Subject: Robot vacuum cleaner for our own label

Hello,

Our retail customers want a cheap round robot vacuum cleaner for flats with hard floors: tile, laminate and short mats. It should also wipe with a damp cloth as it goes. We plan 60,000 a year.

It has to get under furniture, so please stay within 85 mm in height and 350 mm across, bristles aside. People carry it from room to room: 2.2 kg at most. It should travel at 0.15 m/s or more even on a low battery, climb 10 mm door sills, turn away from walls and chair legs, and never drive off a stair.

One charge must last 80 minutes. We have fixed the average draw at 11 W to keep the battery cheap. Recharging may take six hours.

It collects up to 0.1 kg of dirt between emptyings. Emptying must need no tools and no turning the machine over, and whatever the user lifts the dirt out by must stand a 10 N pull.

The dock and remote control exist already, both infrared at 38 kHz. The dock gives 19 V, 0.6 A through two sprung contacts, 58 mm apart and 50 mm behind the front of a docked machine, which meet its underside 10 to 12 mm above the floor. The same supply has a 5.5 x 2.1 mm barrel plug, for use without the dock.

We are injection moulders with our own toolroom. Our presses shoot one material at a time, and final assembly is a hand line with electric screwdrivers. Motors, cells and electronics we buy in. The complete machine, without dock and remote, should cost us no more than 35 dollars to make.

It must pass the household safety standard for vacuum cleaners, IEC 60335-2-2.

Please send us a design that we can tool from.

Regards,
Purchasing and product planning

**Design reasoning**

**What the floor and the furniture ask**

I measure y forward, x to the right and z up from the floor. The loaded robot weighs about 2.0 kg, or 19.6 N. The hardest moment for a wheel is a 10 mm sill with the caster unloaded. Each 60 mm tyre then carries 9.8 N at a lever of √(30² − 20²) = 22.4 mm, which needs 0.22 N m. At 11 W for 80 minutes the battery must give 14.7 Wh.

**Dirt travels in one line, front to rear**

A driven roller brush would lift more from carpet. It also needs a fifth gearbox, and one 35 mm across would reach 12 mm above the underside of the dirt tub. On hard floors, two side brushes and a suction slot do the work, and the cost aim settles it. Their pick-up from your short mats isn't shown and must be tested.

The slot lies just ahead of the wheel axis. Dirt rises through a rubber flap into a bin in the middle, and air leaves through a pleated filter in the bin's rear wall. A blower behind it exhausts through eight slots in the rear. Battery and main board are stacked in front; the wheels stand at the sides.

A drawer at the rear would also empty without tools, but it takes the blower's place, and the front is already full. So the bin lifts out upward, under a lid that opens 63 degrees and is held there by a moulded detent.

**Suction from 6 W**

Wheels, brushes and electronics take about 0.49 A, which leaves 0.5 A for the fan. Its motor gives 3 mN m at 13,000 rpm, or 4.1 W at the shaft. The 58 mm impeller's tip runs at 39 m/s. I estimate 3 litres a second at 0.01 bar. That alone is 3 W of air power, so it is an upper figure, to be tested. The nozzle's throat of 58.6 x 7 mm turns it into 7.3 m/s. Soft foam seals the joints from duct to blower, so the bin can lift out without a clamp.

**Wheels that reach down**

A rigid wheel loses its grip when the belly rides up on something. Each wheel therefore sits on a gearbox that swings about its own motor. The 53.8 mm arm drops 20 degrees, which lowers the wheel 18 mm. A spring presses with 9.5 N, 27 mm from the pivot: 9.5 x 27 / 53.8 = 4.8 N at the tyre. The rest of the weight goes through a rib above the axle. A switch trips near full drop, so the robot stops when lifted.

The front caster touches the floor 114 mm ahead of the axle. I design it for 10 N, which would need the centre of mass 58 mm ahead of the axle, almost as far as the battery. Two skids beside it lead it onto sills.

**One gear train, used four times**

The wheel motor runs at 4,300 rpm and the wheel should turn at about 80. Two stages would need 7.3:1 each; a 12-tooth pinion then asks for 88 teeth, which at module 0.8 is a gear 70 mm across, larger than the wheel. Three stages of 4, 4 and 3.33 give 53.3:1.

The motor's 2.2 mN m becomes 0.117 N m before losses and about 0.09 after. A motor that takes 0.5 A at stall would peak at 0.3 N m, but at 9 V it would give only the 0.22 that the sill needs. I therefore use one of the same size and speed that takes 0.75 A and gives 11 mN m at stall. Its expected peak at the wheel is 0.45 N m, and 0.34 at 9 V. The brush motors run at 8,500 rpm through the same train, which gives 160 rpm. Sixteen gears come from five moulds, another choice made for cost. Acetal and nylon alternate, so that like never rubs on like.

At the wheel, two bronze bushes carry the steel axle. With 9.8 N at the tyre, the outer one sees 9.8 x 21.4 / 14.5 = 14.5 N.

**Feeling walls and seeing stairs**

A laser turret 20 mm tall on the 70.5 mm body would break the height limit and cost too much. A sprung bumper wraps the front half instead. It moves 4 mm and is guided sideways only at its nose, so each end yields by itself and two switches tell left from right. Three infrared sensors look down, one ahead of the caster and one ahead and outboard of each wheel. The front one leads the caster's contact by 30 mm, which is 0.12 s at 0.25 m/s.

**What the pieces are made of**

At 60,000 a year, in a moulder's own shop, nearly every piece is injection moulded. Body, drive cases, blower and handle are ABS. The bin, sensor windows and button are polycarbonate, because light must pass. Walls are mostly 2 to 2.5 mm, drafted, with slides only where a side opening needs them. Left and right drive housings need mirrored tools.

The presses shoot one material at a time, so the TPE tyre is moulded alone and stretched over its hub, where five keys stop it creeping. Gaskets, flap and cloth are die-cut. Hinge pins, caster stem and axles are cold headed. The charging pads are stamped brass, nickel plated, with tabs folded over inside.

**Supply and leads**

Three 18650 cells in series hold 11.1 V x 1.5 Ah = 16.7 Wh; two would hold 11.1 and fail. The charger gives 0.36 A and runs from the 19 V supply alone, so it can wake a flat pack. Should wheels and brushes all stall, the controller stops the fan. That brings 2.4 A down to 1.9, but only to 2.0 with a full battery, the limit of the fuse and of the battery's plug. It must therefore cut jammed brushes too, which leaves 1.6.

Power leads, switch leads and charging leads have plugs of three different series, so a hand line cannot put 19 V on the battery's rail. Leads to the rear pass beside the bin's well in moulded forks. Those of the wheels have slack at the arm and are tied to the motor.

**Building and opening it**

The gearboxes and the blower are closed as units first. Sensors, nozzle, caster, blower, brush drives and wheels go into the chassis, then the board and the battery. Top plate, lid, button and upper housing form a second unit, held by six screws from below. The bumper then slides on and a strip under it keeps it there. Brushes, mop and bin follow.

The battery has its own door with four screws. Each brush comes off with one screw, the mop carrier unclips, and the filter pushes out from inside the bin.

**Check against the brief**

- Height: met, 75 mm of 85, over the receiver dome.
- Width: met, about 318 mm of 350, over the rocker switch.
- Mass: not shown yet. I estimate 1.9 kg empty and 2.0 kg full, of 2.2. The larger body may add no more than 0.2 kg, which must be worked out from its model and then weighed.
- Speed: to be tested, as the margin on a low battery is thin. On paper it is 0.25 m/s at 12 V. At rated load the motor draws 0.15 A of its 0.75 A at stall, so 9 V leaves 0.25 x (0.75 − 0.2) / 0.8 = 0.17 m/s.
- Draw: to be tested. On paper it is 0.985 A x 11.1 V = 10.9 W, with almost no margin.
- Run time: 16.7 / 10.9 gives 92 minutes with new cells; to be tested.
- Charging: 1.5 / 0.36 = 4.2 hours plus the taper, about 5; to be tested.
- Sills: to be tested. At the full 2.2 kg each wheel carries 10.8 N and needs 10.8 x 22.4 = 0.24 N m; at 9 V it has 0.34. Grip, skids and mop are open. The edge asks for a friction of 22.4 / 20 = 1.12, which rubber alone may not give, so the tyre's 1.5 mm notches must hook it or be deepened. The push taken by the skids, and by the mop with its 5 mm of rise, must be worked out. The brush hubs sit ahead of the wheels, and 4 mm above the floor they would catch a sill met at a slant. They therefore hang 6.5 mm higher, in wells in the belly, and even their screws clear the floor by 10.3 mm.
- Walls and stairs: to be tested. No sensor looks down at the rear, so reversing stays short. The controller must never back further than the robot has come straight forward since it last turned or was lifted. Only out of the dock does it do so, and the manual keeps the dock well away from stairs. That doesn't rule out a fall, so a fourth cliff sensor must be added at the rear.
- Dirt: to be tested for sand and grit, missed for fluff. Only about 0.13 litre lies under the sieve, so 0.1 kg fits at 0.77 kg a litre or more, but it then lies higher than the inlet flap. The bin must grow into the 10 mm of height and the 32 mm of width and length still free, its inlet above the dirt. At most 137 x 83 x 21.5 mm less 0.02 litre for the inlet, or 0.22 litre, then lies below it; that is enough at 0.45 kg a litre but not for fluff, so you must tell me before tooling what mix of dirt the 0.1 kg is.
- Emptying: met, from above and by hand.
- 10 N pull: to be tested. The handle's pins see only about 3 MPa, but the glued caps over them and the clasp of the bin's cover lie in the same load path. Half the pull acts 4 mm inward of the clasp's pin and tends to open it, so its snap must be worked out first.
- Wiping: to be tested. A sprung, floating carrier holds the cloth, which is wetted by hand, as there is no water tank.
- Dock and remote: supply and contacts met; reception by the two 38 kHz receivers is to be tested. The pads are 58 mm apart, 49 mm behind the front and 10.6 mm above the floor, and their 13.4 mm length keeps contact with the bumper pushed in. When the body grows for the bin, they must move forward with its front. The barrel socket is in the right flank.
- Safety standard: to be tested, also with stalled motors, charging faults and for resistance to fire.
- Cost: not costed; it must be priced against your 35 dollars before tooling. No roller, no turret, shared gears and the small battery serve it.

Wheel bearings without seals, and plain plastic bearings at the brushes, also stay open. Fine dust will decide their life: tell me the hours you need, and a run in dust must show whether they want seals.

The model that follows does not have the bigger bin, its larger body and the rear cliff sensor yet. They must be in it before you cut tools. The reversing limit must work before the first machine is sold.

design.py (build123d, millimetres) builds the pieces and their assembly, and ends with product, the parts list, where each made piece names the folder of its shop programs. Its other words: bodies: what moves as one, the first standing still; joins: how the copies of a body hold; joints: a tree, each at 0 in the pose drawn; stops: copies that meet at the end of a range; couples: gears, screws, belts and cables; followers: pushed along until they touch; rolls: how it runs on the floor; springs: their two ends; cables: drawn only; order: each copy with the way it comes from, and how far; show: about six seconds of the product at work; along: threaded on before the wire is fixed; limbs: a latch, tab or flap that bends as part of its piece; yearly: how many are made in a year; spec: the ratings, loads, sizes and flows of such a product; drives: what moves each axis; tools: tool points with their payload. Part 1 of 4:

FILE: design.py
"""Slim round robot vacuum cleaner."""
import math

from build123d import *


# ---- Moulding
WALL, THIN, DRAFT = 2.5, 2, 1
PILOT, CLEAR, POST, RECESS = 2, 2.9, 6, 5.6  # for 2.6 tapping screws

# ---- Body
RIM, SEAM = 156.5, 29
SHOULDER_R, SHOULDER_Z, CROWN_R, TOP = 155, 66, 147.5, 70.5
GROOVE_R, PLATE_R, SHELF, SHELF_R = 138.5, 133, 66.5, 116
BELLY, BELLY_R, SKIRT_Z = 11, 133, 20.5
FLOOR = BELLY + WALL
REAR_END, BUMPER_END = -10.5, -2.5
NOSE_R, LEDGE_Z, LEDGE_R = 142.5, 19.5, 150.5  # wall and ledge behind the bumper
SCREW_R, BODY_SCREW_ANGLES, PLATE_SCREW_ANGLES = 124, (68, 335, 300), (20, 78, 318)
TOWER_Z, CUP_Z = 40, 58.5
GRILLE_ANGLE, GRILLE_W, GRILLE_TOP = 262, 101, 61
SLOT_L, SLOT_H, SLOT_GAP, SLOT_Z, SLOT_PITCH = 40.5, 3.6, 7.4, 34.8, 6.5
ROCKER_ANGLE, ROCKER_TAB, JACK_ANGLE, JACK_TAB = 314, 24, 330.5, 18
TAB_R, JACK_R, TAB_TOP, PORT_Z = 155.7, 154.5, 45.5, 38

# ---- Lid, latch and button
DECK, LID_R, LID_Y, LID_FLAT, LID_RIM = 64.5, 97.5, -8, 73.5, 66.5
HINGE_Y, HINGE_Z, LID_OPEN, LID_PUSH = 86, 65, 63, 0.6
ARM_X, ARM_W, ARM_SLOT_Y = 36.7, 9.6, 56.5
LID_GAPS = (0.6, 1.5, 1.7)  # to the recess at the rear, the front and the flat: the front edge swings 1 forward as it lifts
BRAKE_X, BRAKE_GAP, LUG_T = ARM_X + 5.35, 1.2, 3  # an O-ring, squeezed a fifth, presses each arm against its inner lug
# Detent of the open lid: a nib on each arm's tail bends a blade of the top plate 0.6 aside; about 100 N mm against the lid's 30
TAIL_X, TAIL_T, TAIL_R, TAIL_ANGLE, NIB_D, NIB_H = ARM_X - ARM_W / 2 + 0.2, 2.5, 12, -17, 4.2, 1.2
BLADE_T, BLADE_W, BLADE_GAP, BLADE_END, BLADE_ROOT_W, BLADE_ROOT_R = 1.6, 2, 0.6, 52.3, 7, 0.8
LID_LUGS = [(ARM_X - (ARM_W + LUG_T) / 2, HINGE_Y - 1), (BRAKE_X + (BRAKE_GAP + LUG_T) / 2 - 0.05, HINGE_Y - 1)]
LATCH_Y, LATCH_Z, LATCH_PITCH, LATCH_TRAVEL = -65, 61, 20, 5.8
BUTTON_Y, BUTTON_L, BUTTON_W, BUTTON_TRAVEL = 99, 36, 23, 0.4
BUTTON_PLAY = 0.4  # over its flange, so that no stack of tolerances presses the switch
BUTTON_LEDGE = SHELF - 0.5  # of the housing, under the flange

# ---- Bumper
BUMPER_TOP, BUMPER_TRAVEL, STRIP_Z = 72, 4, 17
WINDOW_Z, WINDOW_H, WINDOW_END, WINDOW_PROUD = 56.7, 10.6, 10, 2
DOME_Y, DOME_D, HEIGHT = 143, 15, 75
STRIP_SCREW_R, STRIP_SCREW_ANGLES = 151.4, (32, 58)
# The bumper is guided sideways at its nose only, so each end goes back by itself and works the switch of its side.
PEG_X, PEG_Y, PEG_L, GUIDE_Y, GUIDE_W = 145.4, 11, 10, NOSE_R + BUMPER_TRAVEL + 0.4, 3  # stops at the ends and rib at the nose
BUMPER_SWING = round(math.degrees(BUMPER_TRAVEL / 2 / LEDGE_R), 2)
LINK_ANGLE, LINK_Z, LINK_W, LINK_H = 112, 26.1, 14, 5.6  # socket for the bumper's lead, in the wall behind it
BUMP_SPRING_X, BUMP_SPRING_Y, BUMP_SPRING_Z, BUMP_SPRING_L = 33, 124.5, 33, 24
BUMP_ANGLE, BUMP_R, BUMP_Z = 51, 146.8, 23.7
BUMP_SPRING = (0.45, 6)  # wire and outside diameter
SWITCH_H, SWITCH_HOLES = 5.8, [(-1.5, 3.25), (-1.5, -3.25)]  # D2F size
LEVER_AT, LEVER_FREE, LEVER_RESTING = (3.4, -5.5), 21.3, 15.3  # degrees off the case, free and against the bumper; it trips at about 8

# ---- Bin and its well
BIN_Y, BIN_L, BIN_W, BIN_TOP, BIN_WALL, BIN_DRAFT = -12.5, 120, 81, 65.5, 1.8, 1.5
TUB_L, TUB_W, TUB_Z, BIN_LEDGE, WELL_Z = 109, 70, 22.7, 55, 21
WELL_GAP = 2.4  # behind the tub, for the filter's flange and its gasket
WELL_MID, WELL_W = [(0, BIN_Y - (WELL_GAP - 1) / 2)], TUB_W + 1 + WELL_GAP
NOTCH_X, NOTCH_Y, NOTCH_W, NOTCH_Z = 68, -16.5, 46, 46
KNUCKLE_X, KNUCKLE_Z, KNUCKLE_D = 62.8, 61, 5.4
BEAD_W = 0.85  # root of the bead under the tub's flange
BARB_AT = KNUCKLE_X - BIN_L / 2 + BEAD_W + 0.05  # from the clasp's pin inward to its barb
HANDLE_R, HANDLE_Y, HANDLE_T, FINGER_D, FINGER_Y = 34.5, -14.3, 5.6, 31, -5
HANDLE_PIVOT_Y, HANDLE_PIVOT_Z = -28, BIN_TOP - HANDLE_T / 2
HANDLE_PIN_D, CAP_L, CAP_Z = 3.8, 9, BIN_TOP - 0.8
FILTER_L, FILTER_H, FILTER_Z, PLEATS = 96, 28, 39, 28
GRID_Z, LUG_X, BAFFLE_Y = 52, 48, BIN_Y - 20
DUCT_Y, DUCT_L, DUCT_W = 10, 62, 12
CHIMNEY_Z, FLAP_PEGS, FLAP_ROOT, FLAP_LIFT = 36, [(-18, -1), (18, -1)], 2, 50
FLAP_T, STUD_D, STUD_HEAD_D, STUD_HEAD_H = 0.5, 2.8, 4.6, 1  # the flap's studs are heat-staked
OUTLET_L, OUTLET_H, OUTLET_Z = 76, 14, 34
# The gaskets are soft polyurethane foam, 4 kPa when squeezed 30 %, with a slick skin: the filter's presses with 2.5 N, so the bin lifts out with 4 N.
DUCT_FOAM, THIN_FOAM, THIN_FOAM_GAP, FILTER_SEAL_W = 2.5, 2, 1.4, 2.5

# ---- Gear train of the wheels and the brushes
STAGES = [(0.5, 12, 48), (0.6, 12, 48), (0.8, 12, 40)]  # module, pinion, wheel: 53.3 to 1
SPANS = [m * (a + b) / 2 for m, a, b in STAGES]
SHIFT, BACKLASH = 0.3, 0.2  # in modules
BOX_DEPTH, BOX_WALL = 17, 1.6
LEVELS = (0.7, 5.7, 10.7)  # of the three wheels over the motor's wall
GEAR_LENGTHS = (9.5, 10.5, 5)

# ---- Wheels
WHEEL_D, WHEEL_W, TRACK, AXLE_Y, HUB_R, LUGS = 60, 15, 231, -10, 26, 20
AXLE_Z, ARM = WHEEL_D / 2, sum(SPANS)
PIVOT_Y, CASE_X, DROP = AXLE_Y + ARM, 85, 20
WHEEL_AT = TRACK / 2 - WHEEL_W / 2 - CASE_X
WHEEL_PINS = [(-SPANS[0], 0), (-SPANS[0] - SPANS[1], 0)]
CASE_R, CASE_NOSE_R, COLLAR_R = 19.2, 16, 14.4
CASE_SCREWS = [(12, 0), (-ARM - 20, 12.3)]
SPRING_AT, SPRING_SEAT, SPRING_L = (93, PIVOT_Y - 27), 48.2, 11.3
WHEEL_SPRING = (0.7, 9.5)  # wire and outside diameter
ARM_BAY, WHEEL_BAY = (81, 109, -42, 61), (105.5, 125, -42, 24.5)
ARM_ROOF, WHEEL_ROOF = 53, 61.3
BAY_SCREWS = [(74.5, 20), (95, -48.5), (116, 32)]
FINGER_R, FINGER_W, FINGER_T = 28, 3.2, 5  # it stands on the case, upright at full drop, and trips the switch in the last 3 mm of the wheel's 18
DROP_SWITCH_AT = (92.5, PIVOT_Y - FINGER_W / 2 - LEVER_AT[0] - 0.5, ARM_ROOF + THIN + 0.5)
COVER_SINK = 0.8  # of the rear screw's head, over which the wheel's rim runs
AXLE_STEPS = [(3, 5, 10.6), (3.5, 10.6, 17), (4, 17, 28)]  # diameter, from, to
AXLE_HEX, AXLE_NECK, AXLE_HEAD_D, AXLE_END = 5, 36, 7.5, 37.5
MOTOR_D, MOTOR_L, MOTOR_PITCH = 24.4, 31, 17  # 370 can
ENCODER_Z, ENCODER_R, SMALL_BOARD_T, TERMINAL_R, FINS = -35.2, 7.5, 1.2, 9.5, 8

# ---- Side brushes
BRUSH_AT, BRUSH_R, BRUSH_BOX_Z, BRUSH_ANGLES = (86, 84), 76, 22.3, (20, 40)
BRUSH_TOP = BRUSH_BOX_Z + WALL + BOX_DEPTH
BRUSH_FOLDS = (-81, 37)  # directions from the second pin to the first, and on to the motor
BRUSH_SCREWS = [(-11.7, 16.2), (-35.4, -12.5), (19, 7)]
SPINDLE_D, SPINDLE_HEX, SPINDLE_Z = 7, 5.5, 7.5
BRUSH_RISE, BRUSH_WELL_R = 6.5, 27.5  # wells in the belly lift the hubs, drawn as if under a flat one, over a 10 mm sill
SMALL_MOTOR_L, SMALL_MOTOR_PITCH = 12.5, 16  # 300 can

# ---- Fan
FAN_AT, POD_R, FAN_DECK, SCROLL_H, SCROLL_R, SCROLL_OFF = (-14, -108), 42, 45, 11, 34.5, -3
IMPELLER_R, EYE_R, BLADES = 29, 20, 9
IMPELLER_TOP, BACK_PLATE_T = 10.2, 2.5  # the plate keeps the blades from dishing it into the cover
FAN_FEET, FAN_FOOT_Z = [(44, 15), (-34.8, 39)], 21.5
SCROLL_SCREWS = [(33, 12), (-30, 26.5), (20, -30)]
CHAMBER_Y, FAN_SEAT = BIN_Y - TUB_W / 2 - WELL_GAP - 7.5 - FAN_AT[1], FAN_DECK + 0.5
CHAMBER = [(0, 0, 26), (42 - FAN_AT[0], CHAMBER_Y, 5), (-42 - FAN_AT[0], CHAMBER_Y, 5)]
CHAMBER_SEAL = (-0.3, -3.8)  # outer and inner edge, from the chamber's outline
FAN_MOTOR_D, FAN_MOTOR_L, FOAM_T, FOAM_GAP = 27.5, 25, 3, 2.1

# ---- Underside
MOP_L, MOP_W, MOP_Y, MOP_Z, MOP_T = 150, 70, -82, 3, 3
MOP_RISE, MOP_SAG, MOP_BEVEL, TAPE_X = BELLY - MOP_Z - MOP_T, 2, 4, 45  # it floats up and down from the floor
HOOK_X, HOOK_T, HOOK_W, HOOK_BARB, RIB_TOP = 71, 2, 8, 0.8, FLOOR + 5
MOP_SPRING, MOP_SPRING_X, MOP_SPRING_Z, MOP_SPRING_L = (0.4, 6), 61, MOP_Z + 2.2, 16  # wire and outside diameter
CASTER_Y, CASTER_WELL_R, CASTER_Z, TRAIL, ROLLER_D, ROLLER_W = 110, 15.5, 22, 6, 17, 12
THRUST_D, THRUST_Z, STEM_TOP = 4.4, 25, 38
BAY_Y, BAY_L, BAY_W, BAY_TOP = 60.5, 70, 57, 33.5  # battery bay
DOOR_SIDE_EAR, DOOR_REAR_EAR, EAR_W = (42, 76), (24, 28.2), 10
PLUG_WELL, BATTERY_PAD, BATTERY_PAD_Y = (40, 22), (50, 28), 72
SKID_X, SKID_Z = 19, 4.5
NOZZLE_SCREWS, LIP_Y, LIP_L = [(-42, -2), (42, -2)], 0.5, 70
THROAT_L, THROAT_W, THROAT_Y, THROAT_WALL = 58.6, 7, DUCT_Y - 0.8, 1.6
PAD_X, PAD_Y, PAD_SIZE, PAD_T, PAD_TAB, PAD_BEND = 29, 108, 14, 0.4, 3, 0.4
CLIFF_R, CLIFF_ANGLES, CLIFF_Z, CLIFF_SCREW = 134.5, (16, 90, 164), 23, 15.5
CLIFF_WINDOW_H, CLIFF_EYE, CLIFF_CELL, CLIFF_CELL_Y = CLIFF_Z - FLOOR - 0.25, 4.6, 11, 6.4  # emitter and receiver have a cell each

# ---- Headed pins: diameter and length
LID_PIN, BIN_PIN, CASTER_PIN, CASTER_STEM, KNURL_L = (3, 17), (2, 40), (2, 17), (3, 21), 2

# ---- Main board
BOARD_Y, BOARD_Z, BOARD_L, BOARD_W, BOARD_T = 70, 42, 86, 74, 1.6
BOARD_HOLES = [(-30, -21), (30, -21), (-30, 13), (30, 13)]
POLE_PITCH, HEADER_H, PLUG_H = 2, 6, 8  # JST PH
SWITCH_PITCH, SWITCH_HEADER_H, SWITCH_PLUG_H = 1.5, 4.5, 5.6  # JST ZH, so that no switch's lead fits a socket that carries power
SWITCH_SOCKETS = ("right drop", "left drop", "right bump", "left bump")
CHARGE_PITCH, CHARGE_SOCKETS = 2.5, ("jack", "pads")  # JST EH, as high as PH, so that no charging lead fits a socket on the battery's rail
SOCKETS = {  # x, y, turn, poles
    "battery": (7, -28, 0, 3), "rocker": (23, -32.5, 0, 2), "jack": (31, -32.5, 0, 2), "fan": (-26, -32.5, 0, 2), "pads": (0, 19, 180, 2),
    "right drop": (38.5, -28, 90, 2), "left drop": (-38.5, -28, 270, 2),
    "right wheel": (38.5, -17.5, 90, 5), "left wheel": (-38.5, -17.5, 270, 5),
    "right brush": (38.5, 25.5, 90, 2), "left brush": (-38.5, 25.5, 270, 2),
    "right cliff": (31.5, 32.5, 180, 3), "left cliff": (-31.5, 32.5, 180, 3), "front cliff": (12.5, 32.5, 180, 3),
    "right bump": (22.5, 32.5, 180, 2), "left bump": (-22.5, 32.5, 180, 2), "receivers": (-11.2, 32.5, 180, 6),
}
ENCODER_PADS = [(13.5, k * 2.4) for k in range(-2, 3)]
CLIFF_PADS = [(k * 2.2, 8.8) for k in (-1, 0, 1)]
LOOM_X, CLIP_YS = 66, (-2, -32)  # the leads' way past the well
TIE_AT = 7  # from the encoder board to the tie that grips its wires

CUT = Mode.SUBTRACT
FLIP = Rot(180, 0, 0)


# ======== Places
def polar(r, angle, centre=(0, 0)):
    return centre[0] + r * math.cos(math.radians(angle)), centre[1] + r * math.sin(math.radians(angle))


def paired(points):
    """The points on the right, then their mirror images."""
    return [(side * x, y) for side in (1, -1) for x, y in points]


def radial(angle, r=0, z=0):
    """A frame whose x points outward."""
    return Rot(0, 0, angle) * Pos(r, 0, z)


def facing(angle, r, z):
    """A frame whose z points outward and whose y points up."""
    return radial(angle, r, z) * Plane.YZ.location


def skin_r(z):
    return RIM + (SHOULDER_R - RIM) * (z - SEAM) / (SHOULDER_Z - SEAM)


def brush_point(side, point):
    return side * (BRUSH_AT[0] + point[0]), BRUSH_AT[1] - point[1]


BODY_SCREWS = paired([polar(SCREW_R, a) for a in BODY_SCREW_ANGLES])
PLATE_SCREWS = paired([polar(SCREW_R, a) for a in PLATE_SCREW_ANGLES])
STRIP_SCREWS = paired([polar(STRIP_SCREW_R, a) for a in STRIP_SCREW_ANGLES])
BRUSH_PIN_2 = (-SPANS[2], 0)
BRUSH_PINS = [polar(SPANS[1], BRUSH_FOLDS[0], BRUSH_PIN_2), BRUSH_PIN_2]
BRUSH_MOTOR = polar(SPANS[0], BRUSH_FOLDS[1], BRUSH_PINS[0])
BRUSH_MOTOR_SCREWS = [polar(SMALL_MOTOR_PITCH / 2, BRUSH_FOLDS[1] + a, BRUSH_MOTOR) for a in (90, -90)]
BRUSH_FEET = [brush_point(side, p) for side in (1, -1) for p in BRUSH_SCREWS[:2]]
FAN_POSTS = [(FAN_AT[0] + x, FAN_AT[1] + y) for x, y in FAN_FEET]
BOARD_POSTS = [(x, BOARD_Y + y) for x, y in BOARD_HOLES]
CLIFF_POSTS = [polar(CLIFF_SCREW, a + 90, polar(CLIFF_R, a)) for a in CLIFF_ANGLES]
BATTERY_PLUG = (SOCKETS["battery"][0], BOARD_Y + SOCKETS["battery"][1])
BUMP_PLACES = [radial(a, BUMP_R) for a in (BUMP_ANGLE, 180 - BUMP_ANGLE)]
SLOT_ROWS = [SLOT_Z + k * SLOT_PITCH for k in range(4)]
TYRE_KEYS = [polar(HUB_R - 0.4, k * 72) for k in range(5)]
MOP_SPRINGS, DOOR_SCREWS = paired([(MOP_SPRING_X, MOP_Y)]), paired([DOOR_SIDE_EAR, DOOR_REAR_EAR])
CLIFF_CELLS = [radial(a, CLIFF_R) * Rot(0, 0, turn) for a in CLIFF_ANGLES for turn in (0, 180)]
FILTER_SEAL_HOLE = [size + 3 - 2 * FILTER_SEAL_W for size in (FILTER_L, FILTER_H)]
DROP_PLACE = Pos(*DROP_SWITCH_AT[:2]) * Rot(0, 0, 90)
REAR_WALL = Pos(0, BIN_Y - TUB_W / 2, BIN_LEDGE) * Rot(90 + BIN_DRAFT, 0, 0)  # the tub's rear face, z outward
FILTER_PLACE = REAR_WALL * Pos(0, FILTER_Z - BIN_LEDGE)
FAN_MOUTH = REAR_WALL * Pos(0, OUTLET_Z - BIN_LEDGE, WELL_GAP + THIN + FOAM_GAP)
FILTER_WINDOW, AIR_WINDOW = [Pos(place.position) * Plane.XZ.location for place in (FILTER_PLACE, FAN_MOUTH)]
ROCKER_PLACE, JACK_PLACE = facing(ROCKER_ANGLE, TAB_R - 0.04, PORT_Z), facing(JACK_ANGLE, JACK_R, PORT_Z)
JACK_HOLE = Pos(*polar(JACK_R - WALL / 2, JACK_ANGLE)) * facing(ROCKER_ANGLE, 0, PORT_Z)  # parallel to the rocker's, for one slide


# ======== Sketches
def outline(points, r=0):
    with BuildSketch() as s:
        Polygon(*points, align=None)
        if r:
            fillet(s.vertices(), r)
    return s.sketch


def section(points):
    """A half section (radius, height), to be revolved."""
    return Plane.XZ * outline(points)


def plate(length, width, r=0, at=((0, 0),)):
    with BuildSketch() as s:
        with Locations(*at):
            RectangleRounded(length, width, r) if r else Rectangle(length, width)
    return s.sketch


def field(x0, x1, y0, y1, r=0):
    return plate(abs(x1 - x0), abs(y1 - y0), r, [((x0 + x1) / 2, (y0 + y1) / 2)])


def discs(d, at=((0, 0),)):
    with BuildSketch() as s:
        with Locations(*at):
            Circle(d / 2)
    return s.sketch


def slots(length, width, at=((0, 0),), turn=0):
    with BuildSketch() as s:
        with Locations(*at):
            SlotOverall(length, width, rotation=turn)
    return s.sketch


def hexagon(across):
    with BuildSketch() as s:
        RegularPolygon(across / 2, 6, major_radius=False)
    return s.sketch


def belt(circles, grow=0):
    """The taut outline round circles (x, y, r), listed anticlockwise."""
    pairs = list(zip(circles, circles[1:] + circles[:1]))
    ways = [math.degrees(math.atan2(b[1] - a[1], b[0] - a[0]) - math.acos((a[2] - b[2]) / math.dist(a[:2], b[:2]))) for a, b in pairs]
    with BuildSketch() as s:
        with BuildLine():
            for (a, b), way, before in zip(pairs, ways, ways[-1:] + ways[:-1]):
                CenterArc(a[:2], a[2] + grow, before, (way - before) % 360)
                Line(polar(a[2] + grow, way, a), polar(b[2] + grow, way, b))
        make_face()
    return s.sketch


def lid_outline(r, flat, y=LID_Y):
    with BuildSketch() as s:
        with Locations((0, y)):
            Circle(r)
        add(field(-r, r, flat, 2 * r), mode=CUT)
        fillet(s.vertices().group_by(Axis.Y)[-1], 3)
    return s.sketch


def handle_outline(grow=0, rear=0):
    r, y = HANDLE_R + grow, HANDLE_PIVOT_Y - rear
    return belt([(0, HANDLE_Y, r), (-r + 1, y + 1, 1), (r - 1, y + 1, 1)])


def bay_outline(side, grow=0):
    """The L-shaped bay of a wheel and its arm."""
    (x0, x1, y0, y1), (_, x2, _, y2) = ARM_BAY, WHEEL_BAY
    corners = [(x0 - grow, y0 - grow), (x2 + grow, y0 - grow), (x2 + grow, y2 + grow), (x1 + grow, y2 + grow), (x1 + grow, y1 + grow), (x0 - grow, y1 + grow)]
    return outline([(side * x, y) for x, y in corners], 2)


def door_outline(grow=0):
    with BuildSketch() as s:
        add(plate(BAY_L + 2 * grow, BAY_W + 2 * grow, 1.5 + grow, [(0, BAY_Y)]))
        ear = EAR_W + 2 * grow
        add(slots(2 * DOOR_SIDE_EAR[0] + ear, ear, [(0, DOOR_SIDE_EAR[1])]))
        add(slots(EAR_W + ear, ear, paired([(DOOR_REAR_EAR[0], DOOR_REAR_EAR[1] + EAR_W / 2)]), 90))
    return s.sketch


def grille_outline():
    return field(-GRILLE_W / 2, GRILLE_W / 2, SEAM - 10, GRILLE_TOP, 7)


def grille_slots():
    return slots(SLOT_L, SLOT_H, paired([((SLOT_L + SLOT_GAP) / 2, z) for z in SLOT_ROWS]))


def flap_outline():
    with BuildSketch() as s:
        add(field(-DUCT_L / 2 - 1.5, DUCT_L / 2 + 1.5, FLAP_PEGS[0][1] - 5, DUCT_Y + DUCT_W / 2 + 1.5, 3))
        add(discs(3, FLAP_PEGS), mode=CUT)
    return s.sketch


def teeth(module, count, shift):
    """Involute teeth of 20 degrees, the first on +x."""
    pitch, pressure = module * count / 2, math.radians(20)
    base, tip, root = pitch * math.cos(pressure), pitch + module * (1 + shift), pitch - module * (1.25 - shift)
    involute = lambda r: math.tan(a := math.acos(min(base / r, 1))) - a
    thickness = module * (math.pi / 2 + 2 * shift * math.tan(pressure) - BACKLASH / 2)
    half = lambda r: math.degrees(thickness / 2 / pitch + involute(pitch) - involute(r))
    start = max(base, root)
    radii = (start, (start + tip) / 2, tip)
    step = 360 / count
    with BuildLine() as tooth:
        for hand in (-1, 1):
            ThreePointArc(*[polar(r, hand * half(r)) for r in radii])
            if start > root:
                Line(polar(root, hand * half(root)), polar(start, hand * half(start)))
        Line(polar(tip, -half(tip)), polar(tip, half(tip)))
        Line(polar(root, half(root)), polar(root, step - half(root)))
    with BuildSketch() as s:
        add(Face(Wire([Rot(0, 0, k * step) * edge for k in range(count) for edge in tooth.edges()])))
    return s.sketch


# ======== Features
def drafted(sketch, z0, z1, draft=DRAFT):
    """Solids that have the sketch's size at z0 and narrow toward z1."""
    neutral = Plane((0, 0, z0), z_dir=(0, 0, z1 - z0))
    solids = extrude(Pos(0, 0, z0) * sketch, amount=abs(z1 - z0), dir=neutral.z_dir, mode=Mode.PRIVATE).solids()
    return [s.draft([f for f in s.faces() if abs(f.normal_at().Z) < 0.5], neutral, draft) if draft else s for s in solids]


def draw(sketch, z0, z1, draft=DRAFT, mode=Mode.ADD, at=(Location(),)):
    """Extrudes a sketch from z0 to z1 with draft, in each of the frames given."""
    solids = drafted(sketch, z0, z1, draft)
    add([place * s for place in at for s in solids], mode=mode)


def block(sketch, z0, z1, mode=Mode.ADD, at=(Location(),)):
    draw(sketch, z0, z1, 0, mode, at)


def bore(d, points, z0, z1):
    block(discs(d, points), z0, z1, CUT)


def pilot(points, mouth, end, d=PILOT):
    """Holes for tapping screws, on tapered core pins."""
    draw(discs(d + 0.06, points), mouth, end, 0.5, CUT)


def seat(sketch, mouth, floor):
    """A press seat: 2.8 straight above its floor, and a tapered lead-in."""
    grip = floor + math.copysign(2.8, mouth - floor)
    block(sketch, floor, grip, CUT)
    draw(sketch, grip, mouth, -5, CUT)


def posts(points, z0, z1, depth=None):
    """Screw bosses from a wall at z0 to their face at z1, cored down to the wall."""
    way = math.copysign(1, z1 - z0)
    draw(discs(POST + abs(z1 - z0) * 0.02, points), z0 - way, z1, 0.6)
    pilot(points, z1, z1 - way * depth if depth else z0)


def towers(points, z0, z1, d=9, recess=6, hole=CLEAR):
    """Hollow pillars from the outer face at z0; the screw's head sits inside, under the end wall at z1."""
    way = math.copysign(1, z1 - z0)
    draw(discs(d, points), z0 + way, z1, 0.6)
    draw(discs(recess, points), z0, z1 - way * WALL, 0.6, CUT)
    bore(hole, points, z0, z1)


def ribs(lines, top):
    """Ribs on the chassis's floor, on the right and mirrored on the left."""
    for a, b in lines:
        for side in (1, -1):
            draw(belt([(side * a[0], a[1], 0.8), (side * b[0], b[1], 0.8)]), FLOOR - 0.5, top)


ALONG_X, ALONG_Y = [Plane.YZ.location], [Plane.XZ.location]  # sketches in (y, z) and (x, z); the second runs toward -y


def behind(y, z0, z1):
    return drafted(field(-200, 200, -200, y), z0, z1)


def ahead(y, z0, z1):
    return drafted(field(-200, 200, y, 200), z0, z1)


def stepped_round(rear, front, y, z0, z1):
    """A round body whose front half is set back behind the bumper."""
    with BuildPart() as p:
        revolve(section(rear), Axis.Z)
        add(behind(y, z0, z1), mode=Mode.INTERSECT)
        revolve(section(front), Axis.Z)
    return p.part


def wall_band(r0, r1, z0, z1):
    """A ring that follows the sloping side wall, from r0 to r1 outside the skin."""
    with BuildPart() as p:
        revolve(section([(skin_r(z0) + r0, z0), (skin_r(z0) + r1, z0), (skin_r(z1) + r1, z1), (skin_r(z1) + r0, z1)]), Axis.Z)
    return p.part


def turned(points):
    with BuildPart() as p:
        revolve(section(points), Axis.Z)
    return p.part


def left_of(piece, plane=Plane.XZ):
    with BuildPart() as p:
        add(piece.mirror(plane))
    return p.part


# ======== Body
def make_chassis():
    ledge_top = LEDGE_Z + WALL
    with BuildPart() as p:
        add(stepped_round([(0, BELLY), (BELLY_R, BELLY), (RIM - 3, SKIRT_Z - 2.5), (RIM - 0.3, SKIRT_Z), (RIM, SEAM - 0.4), (RIM - 0.4, SEAM), (0, SEAM)],
                          [(0, BELLY), (BELLY_R, BELLY), (BELLY_R + 2, LEDGE_Z + 1), (NOSE_R + 0.2, LEDGE_Z + 1), (NOSE_R, SEAM), (0, SEAM)], REAR_END, SEAM + 1, 5))
        block(discs(2 * LEDGE_R, [(0, -BUMPER_TRAVEL / 2)]) & field(-200, 200, REAR_END - 1, 200), LEDGE_Z, ledge_top)
        draw(discs(2 * POD_R, [FAN_AT]), LEDGE_Z, BELLY, 6)
        add(stepped_round([(0, FLOOR), (BELLY_R - 0.4, FLOOR), (RIM - 4.2, SKIRT_Z - 0.3), (RIM - 2.7, SKIRT_Z + 1.1), (RIM - WALL, SEAM + 1), (0, SEAM + 1)],
                          [(0, FLOOR), (BELLY_R - 2, FLOOR), (BELLY_R, ledge_top), (NOSE_R - 2.2, ledge_top), (NOSE_R - THIN, SEAM + 1), (0, SEAM + 1)], REAR_END - WALL, SEAM + 2, 5), mode=CUT)
        draw(discs(2 * (POD_R - WALL), [FAN_AT]), ledge_top, FLOOR, 6, CUT)
        draw(plate(LEDGE_R - NOSE_R + 1, 1.8, 0, paired([((LEDGE_R + NOSE_R) / 2 - 0.7, REAR_END - 0.7)])), ledge_top - 1, SEAM)
        # wheel bays, with the saddles of the arms
        for side in (1, -1):
            draw(bay_outline(side, THIN + 0.2), FLOOR - 0.5, AXLE_Z, 0.6)
            draw(bay_outline(side), AXLE_Z, FLOOR, 0.6, CUT)
            x0, x1, x2 = side * (ARM_BAY[0] + 0.4), side * (WHEEL_BAY[0] + 0.2), side * (WHEEL_BAY[1] - 0.6)
            y0, y1, y2, y3 = ARM_BAY[2] + 0.6, AXLE_Y - 17.5, WHEEL_BAY[3] - 0.4, PIVOT_Y + 3
            block(outline([(x0, y1), (x1, y1), (x1, y0), (x2, y0), (x2, y2), (x1 + side * 2.8, y2), (x1 + side * 2.8, y3), (x0, y3)], 1), BELLY - 1, FLOOR + 1, CUT)
            block(discs(2 * COLLAR_R + 0.4, [(PIVOT_Y, AXLE_Z)]), side * (ARM_BAY[0] - 4), side * (ARM_BAY[0] + 1), CUT, ALONG_X)
            block(discs(3.2, [(PIVOT_Y, AXLE_Z)]), side * (ARM_BAY[1] - 1), side * (ARM_BAY[1] + 4), CUT, ALONG_X)
        posts(paired(BAY_SCREWS), FLOOR, AXLE_Z, 12)
        # posts that keep the pivot pins from walking out
        draw(plate(2, 6, 0.5, paired([(ARM_BAY[1] + 5.5, PIVOT_Y)])), FLOOR - 0.5, AXLE_Z + 2, 0.6)
        draw(plate(3.6, 1.6, 0, paired([(ARM_BAY[1] + 3.2, PIVOT_Y)])), FLOOR - 0.5, AXLE_Z - 2.5, 0.6)
        # battery bay, open from below
        block(door_outline(THIN), FLOOR - 0.5, FLOOR + 1.5)
        draw(plate(BAY_L + 2 * THIN, BAY_W + 2 * THIN, 3.5, [(0, BAY_Y)]), FLOOR + 1.5, BAY_TOP + THIN)
        draw(discs(POST, DOOR_SCREWS), FLOOR + 1, FLOOR + 8, 0.6)
        pilot(DOOR_SCREWS, BELLY + THIN, FLOOR + 6.5)
        block(door_outline(), BELLY, BELLY + THIN, CUT)
        draw(plate(BAY_L, BAY_W, 1.5, [(0, BAY_Y)]), BELLY + THIN, BAY_TOP, mode=CUT)
        block(plate(*PLUG_WELL, 4, [(BATTERY_PLUG[0] - 2, BATTERY_PLUG[1] + 2.5)]), BAY_TOP - 1, BAY_TOP + 3, CUT)  # room for a thumb and a finger on the plug
        posts(BOARD_POSTS, BAY_TOP + THIN, BOARD_Z, 7)
        # ribs across the floor, and forks that hold the leads
        pillars = [polar(SCREW_R, a) for a in BODY_SCREW_ANGLES]
        mop, corner = MOP_SPRINGS[0], (BAY_L / 2 + 1, BAY_Y + BAY_W / 2 - 2)
        ribs(((pillars[1], pillars[2]), (pillars[2], mop), (mop, BAY_SCREWS[1]), (BAY_SCREWS[1], pillars[1]), (mop, polar(BELLY_R - 3, 320)),
              (corner, pillars[0]), (pillars[0], BRUSH_FEET[1]), (pillars[0], polar(BELLY_R - 5, 49))), RIB_TOP)
        ribs([((-1, y), (ARM_BAY[0] - 1.4, y)) for y in CLIP_YS], FLOOR + 4)
        ribs([((x, CLIP_YS[0]), (x, BIN_Y - TUB_W / 2)) for x in (18, 48)], FLOOR + 3.5)
        draw(plate(2, 5, 0.5, paired([(LOOM_X + s * 4, y) for s in (1, -1) for y in CLIP_YS])), FLOOR - 0.5, FLOOR + 12)
        # caster well, and two props under the button
        draw(discs(2 * (CASTER_WELL_R + THIN), [(0, CASTER_Y)]), FLOOR - 0.5, CASTER_Z + THIN, 2)
        draw(discs(12, [(0, CASTER_Y)]), CASTER_Z + 1, THRUST_Z + THIN)
        draw(discs(7.4, [(0, CASTER_Y)]), THRUST_Z + 1, STEM_TOP)
        draw(discs(4, paired([(7, BUTTON_Y - 0.5)])), CASTER_Z + 1, BOARD_Z, 0.8)
        draw(discs(2 * CASTER_WELL_R, [(0, CASTER_Y)]), BELLY, CASTER_Z, 2, CUT)
        draw(discs(8.2, [(0, CASTER_Y)]), CASTER_Z, THRUST_Z, 2, CUT)
        bore(CASTER_STEM[0] + 0.2, [(0, CASTER_Y)], THRUST_Z, STEM_TOP)
        # two skids lift the caster onto a 10 mm sill
        with BuildPart(mode=Mode.PRIVATE) as skid:
            block(outline([(19, BELLY + 0.5), (1, SKID_Z), (-7, SKID_Z), (-18, BELLY + 0.5)]), -2, 2, at=ALONG_X)
            draw(plate(2, 50), BELLY + 1, SKID_Z - 1, mode=Mode.INTERSECT)
        add([Pos(x, CASTER_Y) * skid.part for x in (SKID_X, -SKID_X)])
        # suction duct
        draw(plate(DUCT_L + 4.2, DUCT_W + 4.2, 5, [(0, DUCT_Y)]), FLOOR - 0.5, WELL_Z)
        draw(plate(DUCT_L + 0.4, DUCT_W + 0.4, 3, [(0, DUCT_Y)]), BELLY, WELL_Z, mode=CUT)
        draw(discs(POST, NOZZLE_SCREWS), FLOOR - 0.5, WELL_Z - 2.5, 0.6)
        bore(PILOT, NOZZLE_SCREWS, BELLY, WELL_Z - 2.5)
        # cliff sensor pods: a black wall parts the emitter from the receiver, from the belly up to the board
        pods = [radial(a, CLIFF_R) for a in CLIFF_ANGLES]
        draw(plate(13, 28, 3), LEDGE_Z + 1, BELLY, at=pods)
        block(plate(13, 28, 3), LEDGE_Z + 1, CLIFF_Z, at=pods)
        draw(discs(POST + 1, CLIFF_POSTS), LEDGE_Z + 1, BELLY)
        block(discs(POST + 1, CLIFF_POSTS), LEDGE_Z + 1, CLIFF_Z)
        draw(plate(9.6, CLIFF_CELL + 0.3, 1.5, [(0, CLIFF_CELL_Y)]), SEAM, FLOOR, 0.6, CUT, CLIFF_CELLS)
        block(plate(1.2, 4.4, 0.4, [(4.7, CLIFF_CELL_Y)]), CLIFF_Z - 2.5, CLIFF_Z, CUT, CLIFF_CELLS)  # room for the window's gate
        block(plate(6, 6.6, 1, [(0, CLIFF_EYE)]), BELLY, FLOOR, CUT, CLIFF_CELLS)
        pilot(CLIFF_POSTS, CLIFF_Z, FLOOR)
        # seats of the brush drives, the fan, the mop and the charging pads
        wells, roof, top = [Pos(*at) for at in paired([BRUSH_AT])], BELLY + BRUSH_RISE, FLOOR + BRUSH_RISE
        shell = turned([(0, FLOOR - 0.5), (BRUSH_WELL_R + 0.8, FLOOR - 0.5), (BRUSH_WELL_R + 0.3 - BRUSH_RISE, top), (0, top)])
        add([drafted(discs(2 * BELLY_R), BELLY, SEAM, 0)[0] & well * shell for well in wells])
        towers(BRUSH_FEET, BELLY, BRUSH_BOX_Z)
        hollow = turned([(0, BELLY), (BRUSH_WELL_R, BELLY), (BRUSH_WELL_R - BRUSH_RISE, roof), (0, roof)])
        add([well * hollow for well in wells], mode=CUT)
        bore(12.3, paired([BRUSH_AT]), roof, top)
        posts(FAN_POSTS, FLOOR, FAN_FOOT_Z)
        draw(discs(MOP_SPRING[1] + 5.6, MOP_SPRINGS), FLOOR - 0.5, MOP_SPRING_Z + MOP_SPRING_L + THIN)
        draw(plate(HOOK_T + 6.6, HOOK_W + 4.6, 1.5, paired([(HOOK_X - THIN, MOP_Y)])), FLOOR - 0.5, RIB_TOP)
        draw(discs(MOP_SPRING[1] + 1.6, MOP_SPRINGS), BELLY, MOP_SPRING_Z + MOP_SPRING_L, mode=CUT)
        draw(plate(HOOK_T + 1.3, HOOK_W + 0.4, 0.3, paired([(HOOK_X - HOOK_T / 2 - 0.5, MOP_Y)])), RIB_TOP, BELLY, -1, CUT)
        block(plate(PAD_TAB + 0.6, 1.2, 0, paired([(PAD_X, PAD_Y + s * (PAD_SIZE / 2 + 0.8)) for s in (1, -1)])), BELLY, FLOOR, CUT)
        # bumper: stops at its ends, guide at its nose, seat of its socket, spring cradles, and a peg and a screw boss for each switch
        block(plate(12, PEG_L + BUMPER_TRAVEL + 0.1, 0.5, paired([(PEG_X - BUMPER_TRAVEL / 2 + 5.7, PEG_Y - BUMPER_TRAVEL / 2)])), LEDGE_Z, ledge_top, CUT)
        for points, width in ((STRIP_SCREWS[::2], 11.2), (STRIP_SCREWS[1::2], 10)):
            block(slots(width + BUMPER_TRAVEL, width, [(x, y - BUMPER_TRAVEL / 2) for x, y in points], 90), LEDGE_Z, ledge_top, CUT)
        draw(plate(THIN, 8, 0.5, paired([(GUIDE_W / 2 + 0.25 + THIN / 2, NOSE_R + 2.9)])), SKIRT_Z, SEAM - 1, 0.6)
        block(field(-GUIDE_W / 2 - 0.3, GUIDE_W / 2 + 0.3, NOSE_R + 0.25, RIM), LEDGE_Z, ledge_top, CUT)
        draw(plate(12, LINK_W + 0.4), SEAM, LINK_Z - LINK_H / 2, mode=CUT, at=[radial(LINK_ANGLE, NOSE_R)])
        cradles = [Pos(x, BUMP_SPRING_Y) for x in (BUMP_SPRING_X, -BUMP_SPRING_X)]
        draw(field(-5.4, 5.4, -THIN, 4, 1) - field(-3, 3, 0.2, 6), FLOOR - 0.5, BUMP_SPRING_Z + 4, 0.6, at=cradles)
        block(plate(1.2, 1.6, 0, paired([(BUMP_SPRING[1] / 2 + 0.58, 1.6)])), FLOOR - 0.5, BUMP_SPRING_Z + 1, at=cradles)  # crush ribs grip the end coil
        draw(field(-1, 1, -1, 3.5), FLOOR - 0.5, BUMP_SPRING_Z - 3.1, 0.6, at=cradles)
        draw(field(-7.5, 0, -7, 7), SEAM, ledge_top, mode=CUT, at=BUMP_PLACES)
        draw(discs(4.6, SWITCH_HOLES), ledge_top - 0.5, BUMP_Z, at=BUMP_PLACES)
        block(discs(1.95, SWITCH_HOLES[:1]), BUMP_Z, BUMP_Z + 2.8, at=BUMP_PLACES)
        block(discs(1.55, SWITCH_HOLES[1:]), LEDGE_Z, BUMP_Z, CUT, BUMP_PLACES)
        # tabs for the rocker and the charging socket
        for angle, r, width in ((ROCKER_ANGLE, TAB_R, ROCKER_TAB), (JACK_ANGLE, JACK_R, JACK_TAB)):
            draw(field(r - WALL - 0.2, RIM - 1.6, -width / 2 - 0.2, width / 2 + 0.2), SKIRT_Z - 1, SEAM - 0.5, 0.6, at=[radial(angle)])
            draw(field(r - WALL, r, -width / 2, width / 2), SEAM - 0.5, TAB_TOP, 0.6, at=[radial(angle)])
        block(plate(13.4, 8.8), -5, 1, CUT, [facing(ROCKER_ANGLE, TAB_R, PORT_Z)])
        block(discs(8.5), -4, 4, CUT, [JACK_HOLE])
        # pillars of the six body screws, with sockets for the housing's bosses
        draw(discs(11.4, BODY_SCREWS), FLOOR - 0.5, TOWER_Z + 2, 0.6)
        draw(discs(7.6, BODY_SCREWS), BELLY, TOWER_Z - WALL, 0.6, CUT)
        bore(8.3, BODY_SCREWS, TOWER_Z, TOWER_Z + 2)
        bore(3.3, BODY_SCREWS, BELLY, TOWER_Z)
    return p.part


def housing_notches():
    """Room in the housing's wall for the chassis's two tabs, and for the bumper's springs and switches."""
    tabs = [radial(angle) * drafted(field(RIM - 8, RIM + 2, -width / 2 - 0.25, width / 2 + 0.25), SEAM, TAB_TOP + 0.2, 0.6)[0]
            for angle, width in ((ROCKER_ANGLE, ROCKER_TAB), (JACK_ANGLE, JACK_TAB))]
    switches = [place * drafted(field(-8, 0, -8, 8), SEAM, SEAM + 3, 3)[0] for place in BUMP_PLACES]
    return tabs + switches + drafted(plate(7.2, 12, 0, paired([(BUMP_SPRING_X, 138)])), SEAM, BUMP_SPRING_Z + 3.5)


def receiver_notch():
    return drafted(field(-7.5, 7.5, PLATE_R + 2, 150, 2), SHELF, 47, 3)


def make_upper_housing():
    under = SHELF - WALL
    with BuildPart() as p:
        add(stepped_round([(0, SEAM), (RIM, SEAM), (SHOULDER_R, SHOULDER_Z), (CROWN_R, TOP), (GROOVE_R, TOP), (GROOVE_R - 0.2, SHELF), (0, SHELF)],
                          [(0, SEAM), (NOSE_R, SEAM), (NOSE_R - 1, SHELF), (0, SHELF)], REAR_END, SEAM - 1, HEIGHT))
        add(stepped_round([(0, SEAM), (RIM - WALL, SEAM), (SHOULDER_R - 2.4, SHOULDER_Z - 1.4), (CROWN_R - 0.7, TOP - WALL), (GROOVE_R + WALL, TOP - WALL), (GROOVE_R + 2.3, under), (0, under)],
                          [(0, SEAM), (NOSE_R - THIN, SEAM), (NOSE_R - 3, under), (0, under)], REAR_END - WALL, SEAM - 1, HEIGHT), mode=CUT)
        block(discs(2 * SHELF_R), under, SHELF, CUT)
        # a ring under the button's flange keeps it in the top plate
        block(slots(BUTTON_L + 7, BUTTON_W + 7, [(0, BUTTON_Y)], 90), under, BUTTON_LEDGE)
        block(slots(BUTTON_L + 5, BUTTON_W + 5, [(0, BUTTON_Y)], 90), BUTTON_LEDGE, SHELF, CUT)
        block(slots(BUTTON_L - 3, BUTTON_W - 3, [(0, BUTTON_Y)], 90), under, SHELF, CUT)
        # cups for the top plate's bosses
        draw(discs(10.8, PLATE_SCREWS), under + 0.5, CUP_Z - WALL)
        draw(discs(6.8, PLATE_SCREWS), SHELF, CUP_Z, mode=CUT)
        bore(CLEAR, PLATE_SCREWS, CUP_Z - WALL, CUP_Z)
        # bosses of the body screws, cored from above
        draw(discs(8.5, BODY_SCREWS), under + 0.5, TOWER_Z, 0.6)
        draw(discs(4.8, BODY_SCREWS), SHELF, TOWER_Z + 10, mode=CUT)
        pilot(BODY_SCREWS, TOWER_Z, TOWER_Z + 10, 2.3)
        # exhaust grille: a sunk panel with four louvre grooves and eight slots
        grille = [facing(GRILLE_ANGLE, 0, 0)]
        for depth, sketch in ((0.8, grille_outline()), (1.2, plate(GRILLE_W - 1, SLOT_H / 2, 0, [(0, z + SLOT_H / 4 - 0.3) for z in SLOT_ROWS]))):
            add([grille[0] * s & wall_band(-depth, 2, SEAM - 1, SHOULDER_Z) for s in drafted(sketch, 120, 170, 0)], mode=CUT)
        block(grille_slots(), 140, 170, CUT, grille)
        add(housing_notches() + receiver_notch(), mode=CUT)
    return p.part


def arm_openings():
    return [drafted(field(x - ARM_W / 2 - 0.5, x + ARM_W / 2 + 0.5, ARM_SLOT_Y, LID_FLAT + 4), DECK - 3.2, TOP - WALL, 0.6)[0] for x in (ARM_X, -ARM_X)]


def detent_blade():
    """About the middle of its tip. It is thin where the nib bends it aside, and widens forward to a rounded root against the nib's push."""
    under, rear = TOP - WALL, -BLADE_W / 2
    with BuildPart() as p:
        draw(field(-BLADE_T / 2, BLADE_T / 2, rear, BLADE_ROOT_W), BLADE_END, under, -0.6)
        block(outline([(rear + BLADE_W, BLADE_END), (2 * BLADE_ROOT_W, BLADE_END), (2 * BLADE_ROOT_W, under), (rear + BLADE_ROOT_W, under)]), -BLADE_T, BLADE_T, CUT, ALONG_X)
        fillet(p.edges().group_by(Axis.Z)[1], 0.3)
        root = p.faces().sort_by(Axis.Z)[-1].bounding_box()
        block(plate(root.size.X + 2, root.size.Y + 2, 0, [(0, root.center().Y)]), under, under + 0.5)  # this foot lies within the plate
        fillet(p.faces().filter_by(Plane.XY).sort_by(Axis.Z)[1].inner_wires()[0].edges(), BLADE_ROOT_R)
    return p.part

def make_top_plate():
    under, well = TOP - WALL, [(0, BIN_Y)]
    with BuildPart() as p:
        revolve(section([(0, TOP), (PLATE_R - 0.5, TOP), (PLATE_R, TOP - 0.5), (PLATE_R + 0.1, SHELF + 0.1), (PLATE_R - THIN, SHELF + 0.1), (PLATE_R - 2.1, under), (0, under)]), Axis.Z)
        draw(lid_outline(LID_R + WALL, LID_FLAT + WALL), under + 0.5, DECK - WALL, 2)
        # the rib that centres the plate in the housing
        draw((discs(2 * SHELF_R - 0.8) - discs(2 * SHELF_R - 4)) & field(-200, 200, -200, LID_FLAT), under + 0.2, SHELF - WALL)
        # the bin's well: rim, finger notches and tub
        draw(plate(BIN_L + 6, BIN_W + 6, 10, well), DECK - 2, BIN_LEDGE - THIN)
        draw(plate(2 * NOTCH_X + 4, NOTCH_W + 4, 3, [(0, NOTCH_Y)]), DECK - 2, NOTCH_Z - THIN)
        draw(plate(TUB_L + 6, WELL_W + 4, 7, WELL_MID), BIN_LEDGE, WELL_Z - THIN, BIN_DRAFT)
        block(field(-17, 17, LATCH_Y - 8, BIN_Y - BIN_W / 2 - 2, 2), LATCH_Z - THIN, DECK - 2)
        draw(lid_outline(LID_R, LID_FLAT), TOP, DECK, 2, CUT)
        draw(plate(BIN_L + 2, BIN_W + 2, 8, well), DECK, BIN_LEDGE, mode=CUT)
        draw(plate(2 * NOTCH_X, NOTCH_W, 1, [(0, NOTCH_Y)]), DECK, NOTCH_Z, mode=CUT)
        wedges = plate(2, 2, 0, paired([(45, BIN_Y + TUB_W / 2 + 1.05)]))  # they hold the bin back against the filter's gasket
        draw(plate(TUB_L + 2, WELL_W, 5, WELL_MID) - wedges, BIN_LEDGE, WELL_Z, BIN_DRAFT, CUT)
        block(plate(DUCT_L + 4.8, DUCT_W + 4.8, 5, [(0, DUCT_Y)]), WELL_Z - THIN, WELL_Z, CUT)
        block(plate(OUTLET_L, OUTLET_H, 2), -8, 0, CUT, [AIR_WINDOW])
        # latch pocket
        draw(plate(30, 12, 1.5, [(0, LATCH_Y)]), DECK, LATCH_Z, 3, CUT)
        block(plate(13.4, 6.9, 0, [(0, LATCH_Y)]), LATCH_Z - THIN, LATCH_Z, CUT)
        with Locations(*[(x, LATCH_Y, LATCH_Z) for x in (LATCH_PITCH / 2, -LATCH_PITCH / 2)]):
            CounterSinkHole(1.15, 2.05, THIN + 1, 90)
        # openings and lugs for the lid's arms
        add(arm_openings(), mode=CUT)
        draw(plate(LUG_T, 12, 0.5, paired(LID_LUGS)), under + 0.2, HINGE_Z - 3.5, 0.6)
        add([Pos(*at) * detent_blade() for at in paired([BLADE_AT])])
        block(plate(1.5, 4, 0, paired([(BRAKE_X - 0.25, HINGE_Y)])), under, under + 0.4, CUT)
        for x in (ARM_X, -ARM_X):
            block(discs(2.98, [(HINGE_Y, HINGE_Z)]), x - 9, x + 9, CUT, ALONG_X)
        block(slots(BUTTON_L + 0.5, BUTTON_W + 0.5, [(0, BUTTON_Y)], 90), under, TOP, CUT)
        posts(PLATE_SCREWS, under, CUP_Z)
    return p.part


def hinge_point(r, angle):
    return polar(r, angle, (HINGE_Y, HINGE_Z))


ARM_STOP = hinge_point(14.2, 168 + LID_OPEN)  # the corner of the leg that bears under the top plate
BLADE_AT = (TAIL_X + TAIL_T + BLADE_GAP + BLADE_T / 2, hinge_point(TAIL_R, TAIL_ANGLE - LID_OPEN)[0] + NIB_D / 2 - BLADE_GAP + BLADE_W / 2 - 0.1)


def arm_profile():
    """The side view (y, z) of the lid's cranked arm, with the lid shut."""
    eye = [hinge_point(2.9, a) for a in (LID_OPEN + 90, 60, -25)]
    with BuildSketch() as s:
        with BuildLine():
            Polyline(eye[2], (83, 51.5), (78.5, 48.5), (69, 50), (62, TOP - 1), (71.75, TOP - 1), hinge_point(14.2, 182))
            RadiusArc(hinge_point(14.2, 182), ARM_STOP, -14.2)
            Line(ARM_STOP, eye[0])
            ThreePointArc(*eye)
        make_face()
    return s.sketch


def lid_arm():
    channel = [(55, 45), (55, TOP - WALL), (69.4, TOP - WALL), (69.6, 63), (70.8, 58.5), (73.5, 54.5), (77, 51.5), (79, 52.5), (84.5, 61), (92, 61), (92, 45)]
    with BuildPart() as hollow:
        block(outline(channel), -ARM_W, ARM_W, at=ALONG_X)
        draw(field(-3.3, 3.3, 50, 100), 44, TOP, 0.6, Mode.INTERSECT)
    with BuildPart() as p:
        block(arm_profile(), -ARM_W, ARM_W, at=ALONG_X)
        draw(field(-ARM_W / 2, ARM_W / 2, 50, 100), TOP, 44, 0.6, Mode.INTERSECT)
        add(hollow.part, mode=CUT)
        block(discs(3.15, [(HINGE_Y, HINGE_Z)]), -ARM_W, ARM_W, CUT, ALONG_X)
    return p.part


def lid_tail(side):
    """The tail of an arm, with its conical nib."""
    end = hinge_point(TAIL_R, TAIL_ANGLE)
    with BuildPart() as p:
        block(belt([(HINGE_Y, HINGE_Z, 2.6), (*end, NIB_D / 2 + 0.2)]) - discs(4, [(HINGE_Y, HINGE_Z)]), side * TAIL_X, side * (TAIL_X + TAIL_T), at=ALONG_X)
        draw(discs(NIB_D, [end]), side * (TAIL_X + TAIL_T), side * (TAIL_X + TAIL_T + NIB_H), 45, at=ALONG_X)
    return p.part


def make_lid():
    rear, front, straight = LID_GAPS
    under, flat, r, y = TOP - WALL, LID_FLAT - straight, LID_R - (front + rear) / 2, LID_Y - (front - rear) / 2
    with BuildPart() as p:
        draw(lid_outline(r, flat, y), TOP - 0.5, LID_RIM)
        draw(lid_outline(r, flat, y), TOP - 0.5, TOP, 35)
        draw(lid_outline(r - 1.8, flat - 1.8, y), LID_RIM, under, 2, CUT)
        block(discs(13, [polar(86, a, (0, LID_Y)) for a in (180, 235, 305, 0)]), under, under + 0.2, CUT)
        bow = (discs(300, [(0, flat + 144)]) - discs(297, [(0, flat + 144)])) & field(-ARM_X + 4, ARM_X - 4, 0, flat)
        block(bow, DECK + 0.7, under)
        with Locations(*paired([(ARM_X, 0)])):
            add(lid_arm())
        add([lid_tail(side) for side in (1, -1)])
        # striker: foot, neck and arrow head
        draw(plate(5, 9, 1, [(0, LATCH_Y)]), under, LID_RIM - 0.2, 20)
        block(outline([(-1, under), (-1, 63), (-1.9, 62.6), (-0.6, 60.5), (0.6, 60.5), (1.9, 62.6), (1, 63), (1, under)]), -LATCH_Y - 1.6, -LATCH_Y + 1.6, at=ALONG_Y)
    return p.part


def make_button():
    """Of dark-tinted, translucent PC: it looks black until one of the two status lamps beside its switch shines through it."""
    with BuildPart() as p:
        draw(slots(BUTTON_L, BUTTON_W, turn=90), 0, WALL + BUTTON_PLAY, 2)
        chamfer(p.edges().group_by(Axis.Z)[-1], 0.5)
        block(slots(BUTTON_L + 3, BUTTON_W + 3, turn=90), -1, 0)
        block(slots(BUTTON_L - 3.6, BUTTON_W - 3.6, turn=90), -1, 0.9, CUT)
        length = TOP - WALL - BUTTON_PLAY - BOARD_Z - BOARD_T - 5
        draw(plate(6, 1.8), 1, -length, 0.6)
        draw(plate(1.8, 6), 1, -length, 0.6)
    return p.part


# ======== Bumper
def bumper_core():
    """What lies inside the middle of the bumper's wall."""
    return turned([(0, SEAM - 5), (RIM - 1.2, SEAM - 5), (SHOULDER_R - 1.5, SHOULDER_Z + 0.3), (CROWN_R - 1, BUMPER_TOP - 1.2), (GROOVE_R + 1, BUMPER_TOP - 1.2), (GROOVE_R + 0.8, SHELF + 0.6), (0, SHELF + 0.6)])


def window_outline(grow=0):
    return field(WINDOW_END - grow, 200, WINDOW_Z - WINDOW_H / 2 - grow, WINDOW_Z + WINDOW_H / 2 + grow, 3.5)


def make_bumper():
    pad_y = BUMP_SPRING_Y + BUMP_SPRING_L
    with BuildPart() as ribs:
        draw(discs(6, STRIP_SCREWS), BUMPER_TOP, SEAM, 0.55)
        for x in (BUMP_SPRING_X, -BUMP_SPRING_X):
            draw(field(x - 3.9, x + 3.9, pad_y - 0.37, pad_y + 5), BUMPER_TOP, SEAM, 0.55)
            draw(plate(2, 8, 0, [(x + s * 4.2, pad_y + 1.3) for s in (1, -1)]), BUMPER_TOP, SEAM, 0.55)
        draw(plate(2, 6, 0, paired([(4.2, 152)])), BUMPER_TOP, WINDOW_Z - 4)
        add(bumper_core(), mode=Mode.INTERSECT)
    with BuildPart() as groove:
        block(window_outline(0.15), -200, 200, at=ALONG_X)
        add(wall_band(-0.8, 3, SEAM, SHOULDER_Z), mode=Mode.INTERSECT)
    with BuildPart() as p:
        revolve(section([(RIM, SEAM), (skin_r(SHOULDER_Z + 1), SHOULDER_Z + 1), (CROWN_R - 0.5, BUMPER_TOP), (GROOVE_R, BUMPER_TOP), (GROOVE_R - 0.2, SHELF + 0.2), (GROOVE_R + 1.8, SHELF + 0.2),
                         (GROOVE_R + 2, BUMPER_TOP - WALL), (CROWN_R - 1.2, BUMPER_TOP - WALL), (SHOULDER_R - WALL, SHOULDER_Z - 0.4), (RIM - WALL, SEAM)]), Axis.Z)
        add(ahead(BUMPER_END, SEAM - 1, HEIGHT), mode=Mode.INTERSECT)
        add(ribs.part)
        pilot(STRIP_SCREWS, SEAM, SEAM + 12)
        add(groove.part, mode=CUT)
        add(wall_band(-0.2, 1, SEAM, WINDOW_Z) & ahead(WINDOW_END + 0.2, WINDOW_Z, SEAM - 1)[0], mode=CUT)  # a seam runs down from each end of the window
        block(plate(5, 6, 1), -5, 1, CUT, [facing(90, RIM, WINDOW_Z)])
        # seat of the receiver dome
        block(discs(DOME_D, [(0, DOME_Y)]) & field(-10, 10, GROOVE_R + 1, 160), BUMPER_TOP - WALL, BUMPER_TOP)
        bore(5, [(0, DOME_Y + 0.5)], SHELF, BUMPER_TOP)
    return p.part


def strip_core():
    return turned([(0, STRIP_Z + 1), (RIM - 3.5, STRIP_Z + 1), (RIM - 1.4, SKIRT_Z), (RIM - 1.2, SEAM + 1), (0, SEAM + 1)])


def guard_outline(side, grow=0):
    """The blister that shields a side cliff sensor."""
    return radial(90 - side * 75.5, 148.2) * slots(36 + 2 * grow, 7.6 + 2 * grow, turn=90)


def make_bumper_strip():
    flange = LEDGE_Z - 0.3
    with BuildPart() as pillars:
        draw(discs(8.8, STRIP_SCREWS), STRIP_Z, SEAM, 0.6)
        draw(plate(12, THIN, 0.4, paired([(PEG_X + 6, PEG_Y + s * (PEG_L - THIN) / 2) for s in (1, -1)])), flange - 0.2, flange + 3, 0.6)
        draw(field(-GUIDE_W / 2, GUIDE_W / 2, GUIDE_Y, RIM, 0.5), flange - 0.2, SEAM - 1.5, 0.6)
        add(strip_core(), mode=Mode.INTERSECT)
    with BuildPart() as p:
        revolve(section([(130, STRIP_Z), (RIM - 3, STRIP_Z), (RIM - 0.3, SKIRT_Z), (RIM, SEAM - 0.4), (RIM - 0.4, SEAM), (RIM - WALL, SEAM), (RIM - 2.7, SKIRT_Z), (RIM - 3.7, flange), (130, flange)]), Axis.Z)
        add(ahead(BUMPER_END, SEAM + 1, 5), mode=Mode.INTERSECT)
        bore(2 * NOSE_R + 2.2, [(0, 2.4)], STRIP_Z, flange)
        add(pillars.part)
        draw(discs(RECESS, STRIP_SCREWS), STRIP_Z, SEAM - WALL, 0.6, CUT)
        bore(CLEAR, STRIP_SCREWS, STRIP_Z, SEAM)
        for side in (1, -1):
            draw(guard_outline(side), STRIP_Z, STRIP_Z - 4, 12)
            draw(guard_outline(side, -2), flange, STRIP_Z - 2, 12, CUT)
    return p.part


def make_bumper_window():
    z0, z1 = WINDOW_Z - WINDOW_H / 2, WINDOW_Z + WINDOW_H / 2
    with BuildPart() as p:
        revolve(section([(skin_r(z0) - 0.75, z0 + 0.02), (skin_r(z0) + WINDOW_PROUD - 0.6, z0 + 0.5), (skin_r(z0) + WINDOW_PROUD, z0 + 1.3),
                         (skin_r(z1) + WINDOW_PROUD, z1 - 1.3), (skin_r(z1) + WINDOW_PROUD - 0.6, z1 - 0.5), (skin_r(z1) - 0.75, z1 - 0.02)]), Axis.Z)
        block(window_outline(), -200, 200, Mode.INTERSECT, ALONG_X)
        block(field(-3.5, 3.5, skin_r(z1) - 0.7, skin_r(z1) + 0.7), z1 - 1, z1 - 0.02)  # land for the gate
    return p.part


def make_receiver_dome():
    r, h = DOME_D / 2, HEIGHT - BUMPER_TOP
    with BuildPart() as p:
        revolve(section([(0, 0), (r, 0), (r - 0.3, h), (1, h), (0, h - 0.5)]), Axis.Z)
        fillet(p.edges().filter_by(GeomType.CIRCLE).group_by(Axis.Z)[-1].sort_by(SortBy.RADIUS)[-1], 1.8)
        draw(discs(4.9, [(0, 0.5)]), 0, -WALL, 1)
        draw(discs(3.6, [(0, 0.5)]), -WALL, -6, 3)
    return p.part


# ======== Bin
COVER_KNUCKLES = [NOTCH_Y + k * 18.5 for k in (-1, 0, 1)]
CLASP_KNUCKLES = [NOTCH_Y + k * 16 for k in (-1, 1)]
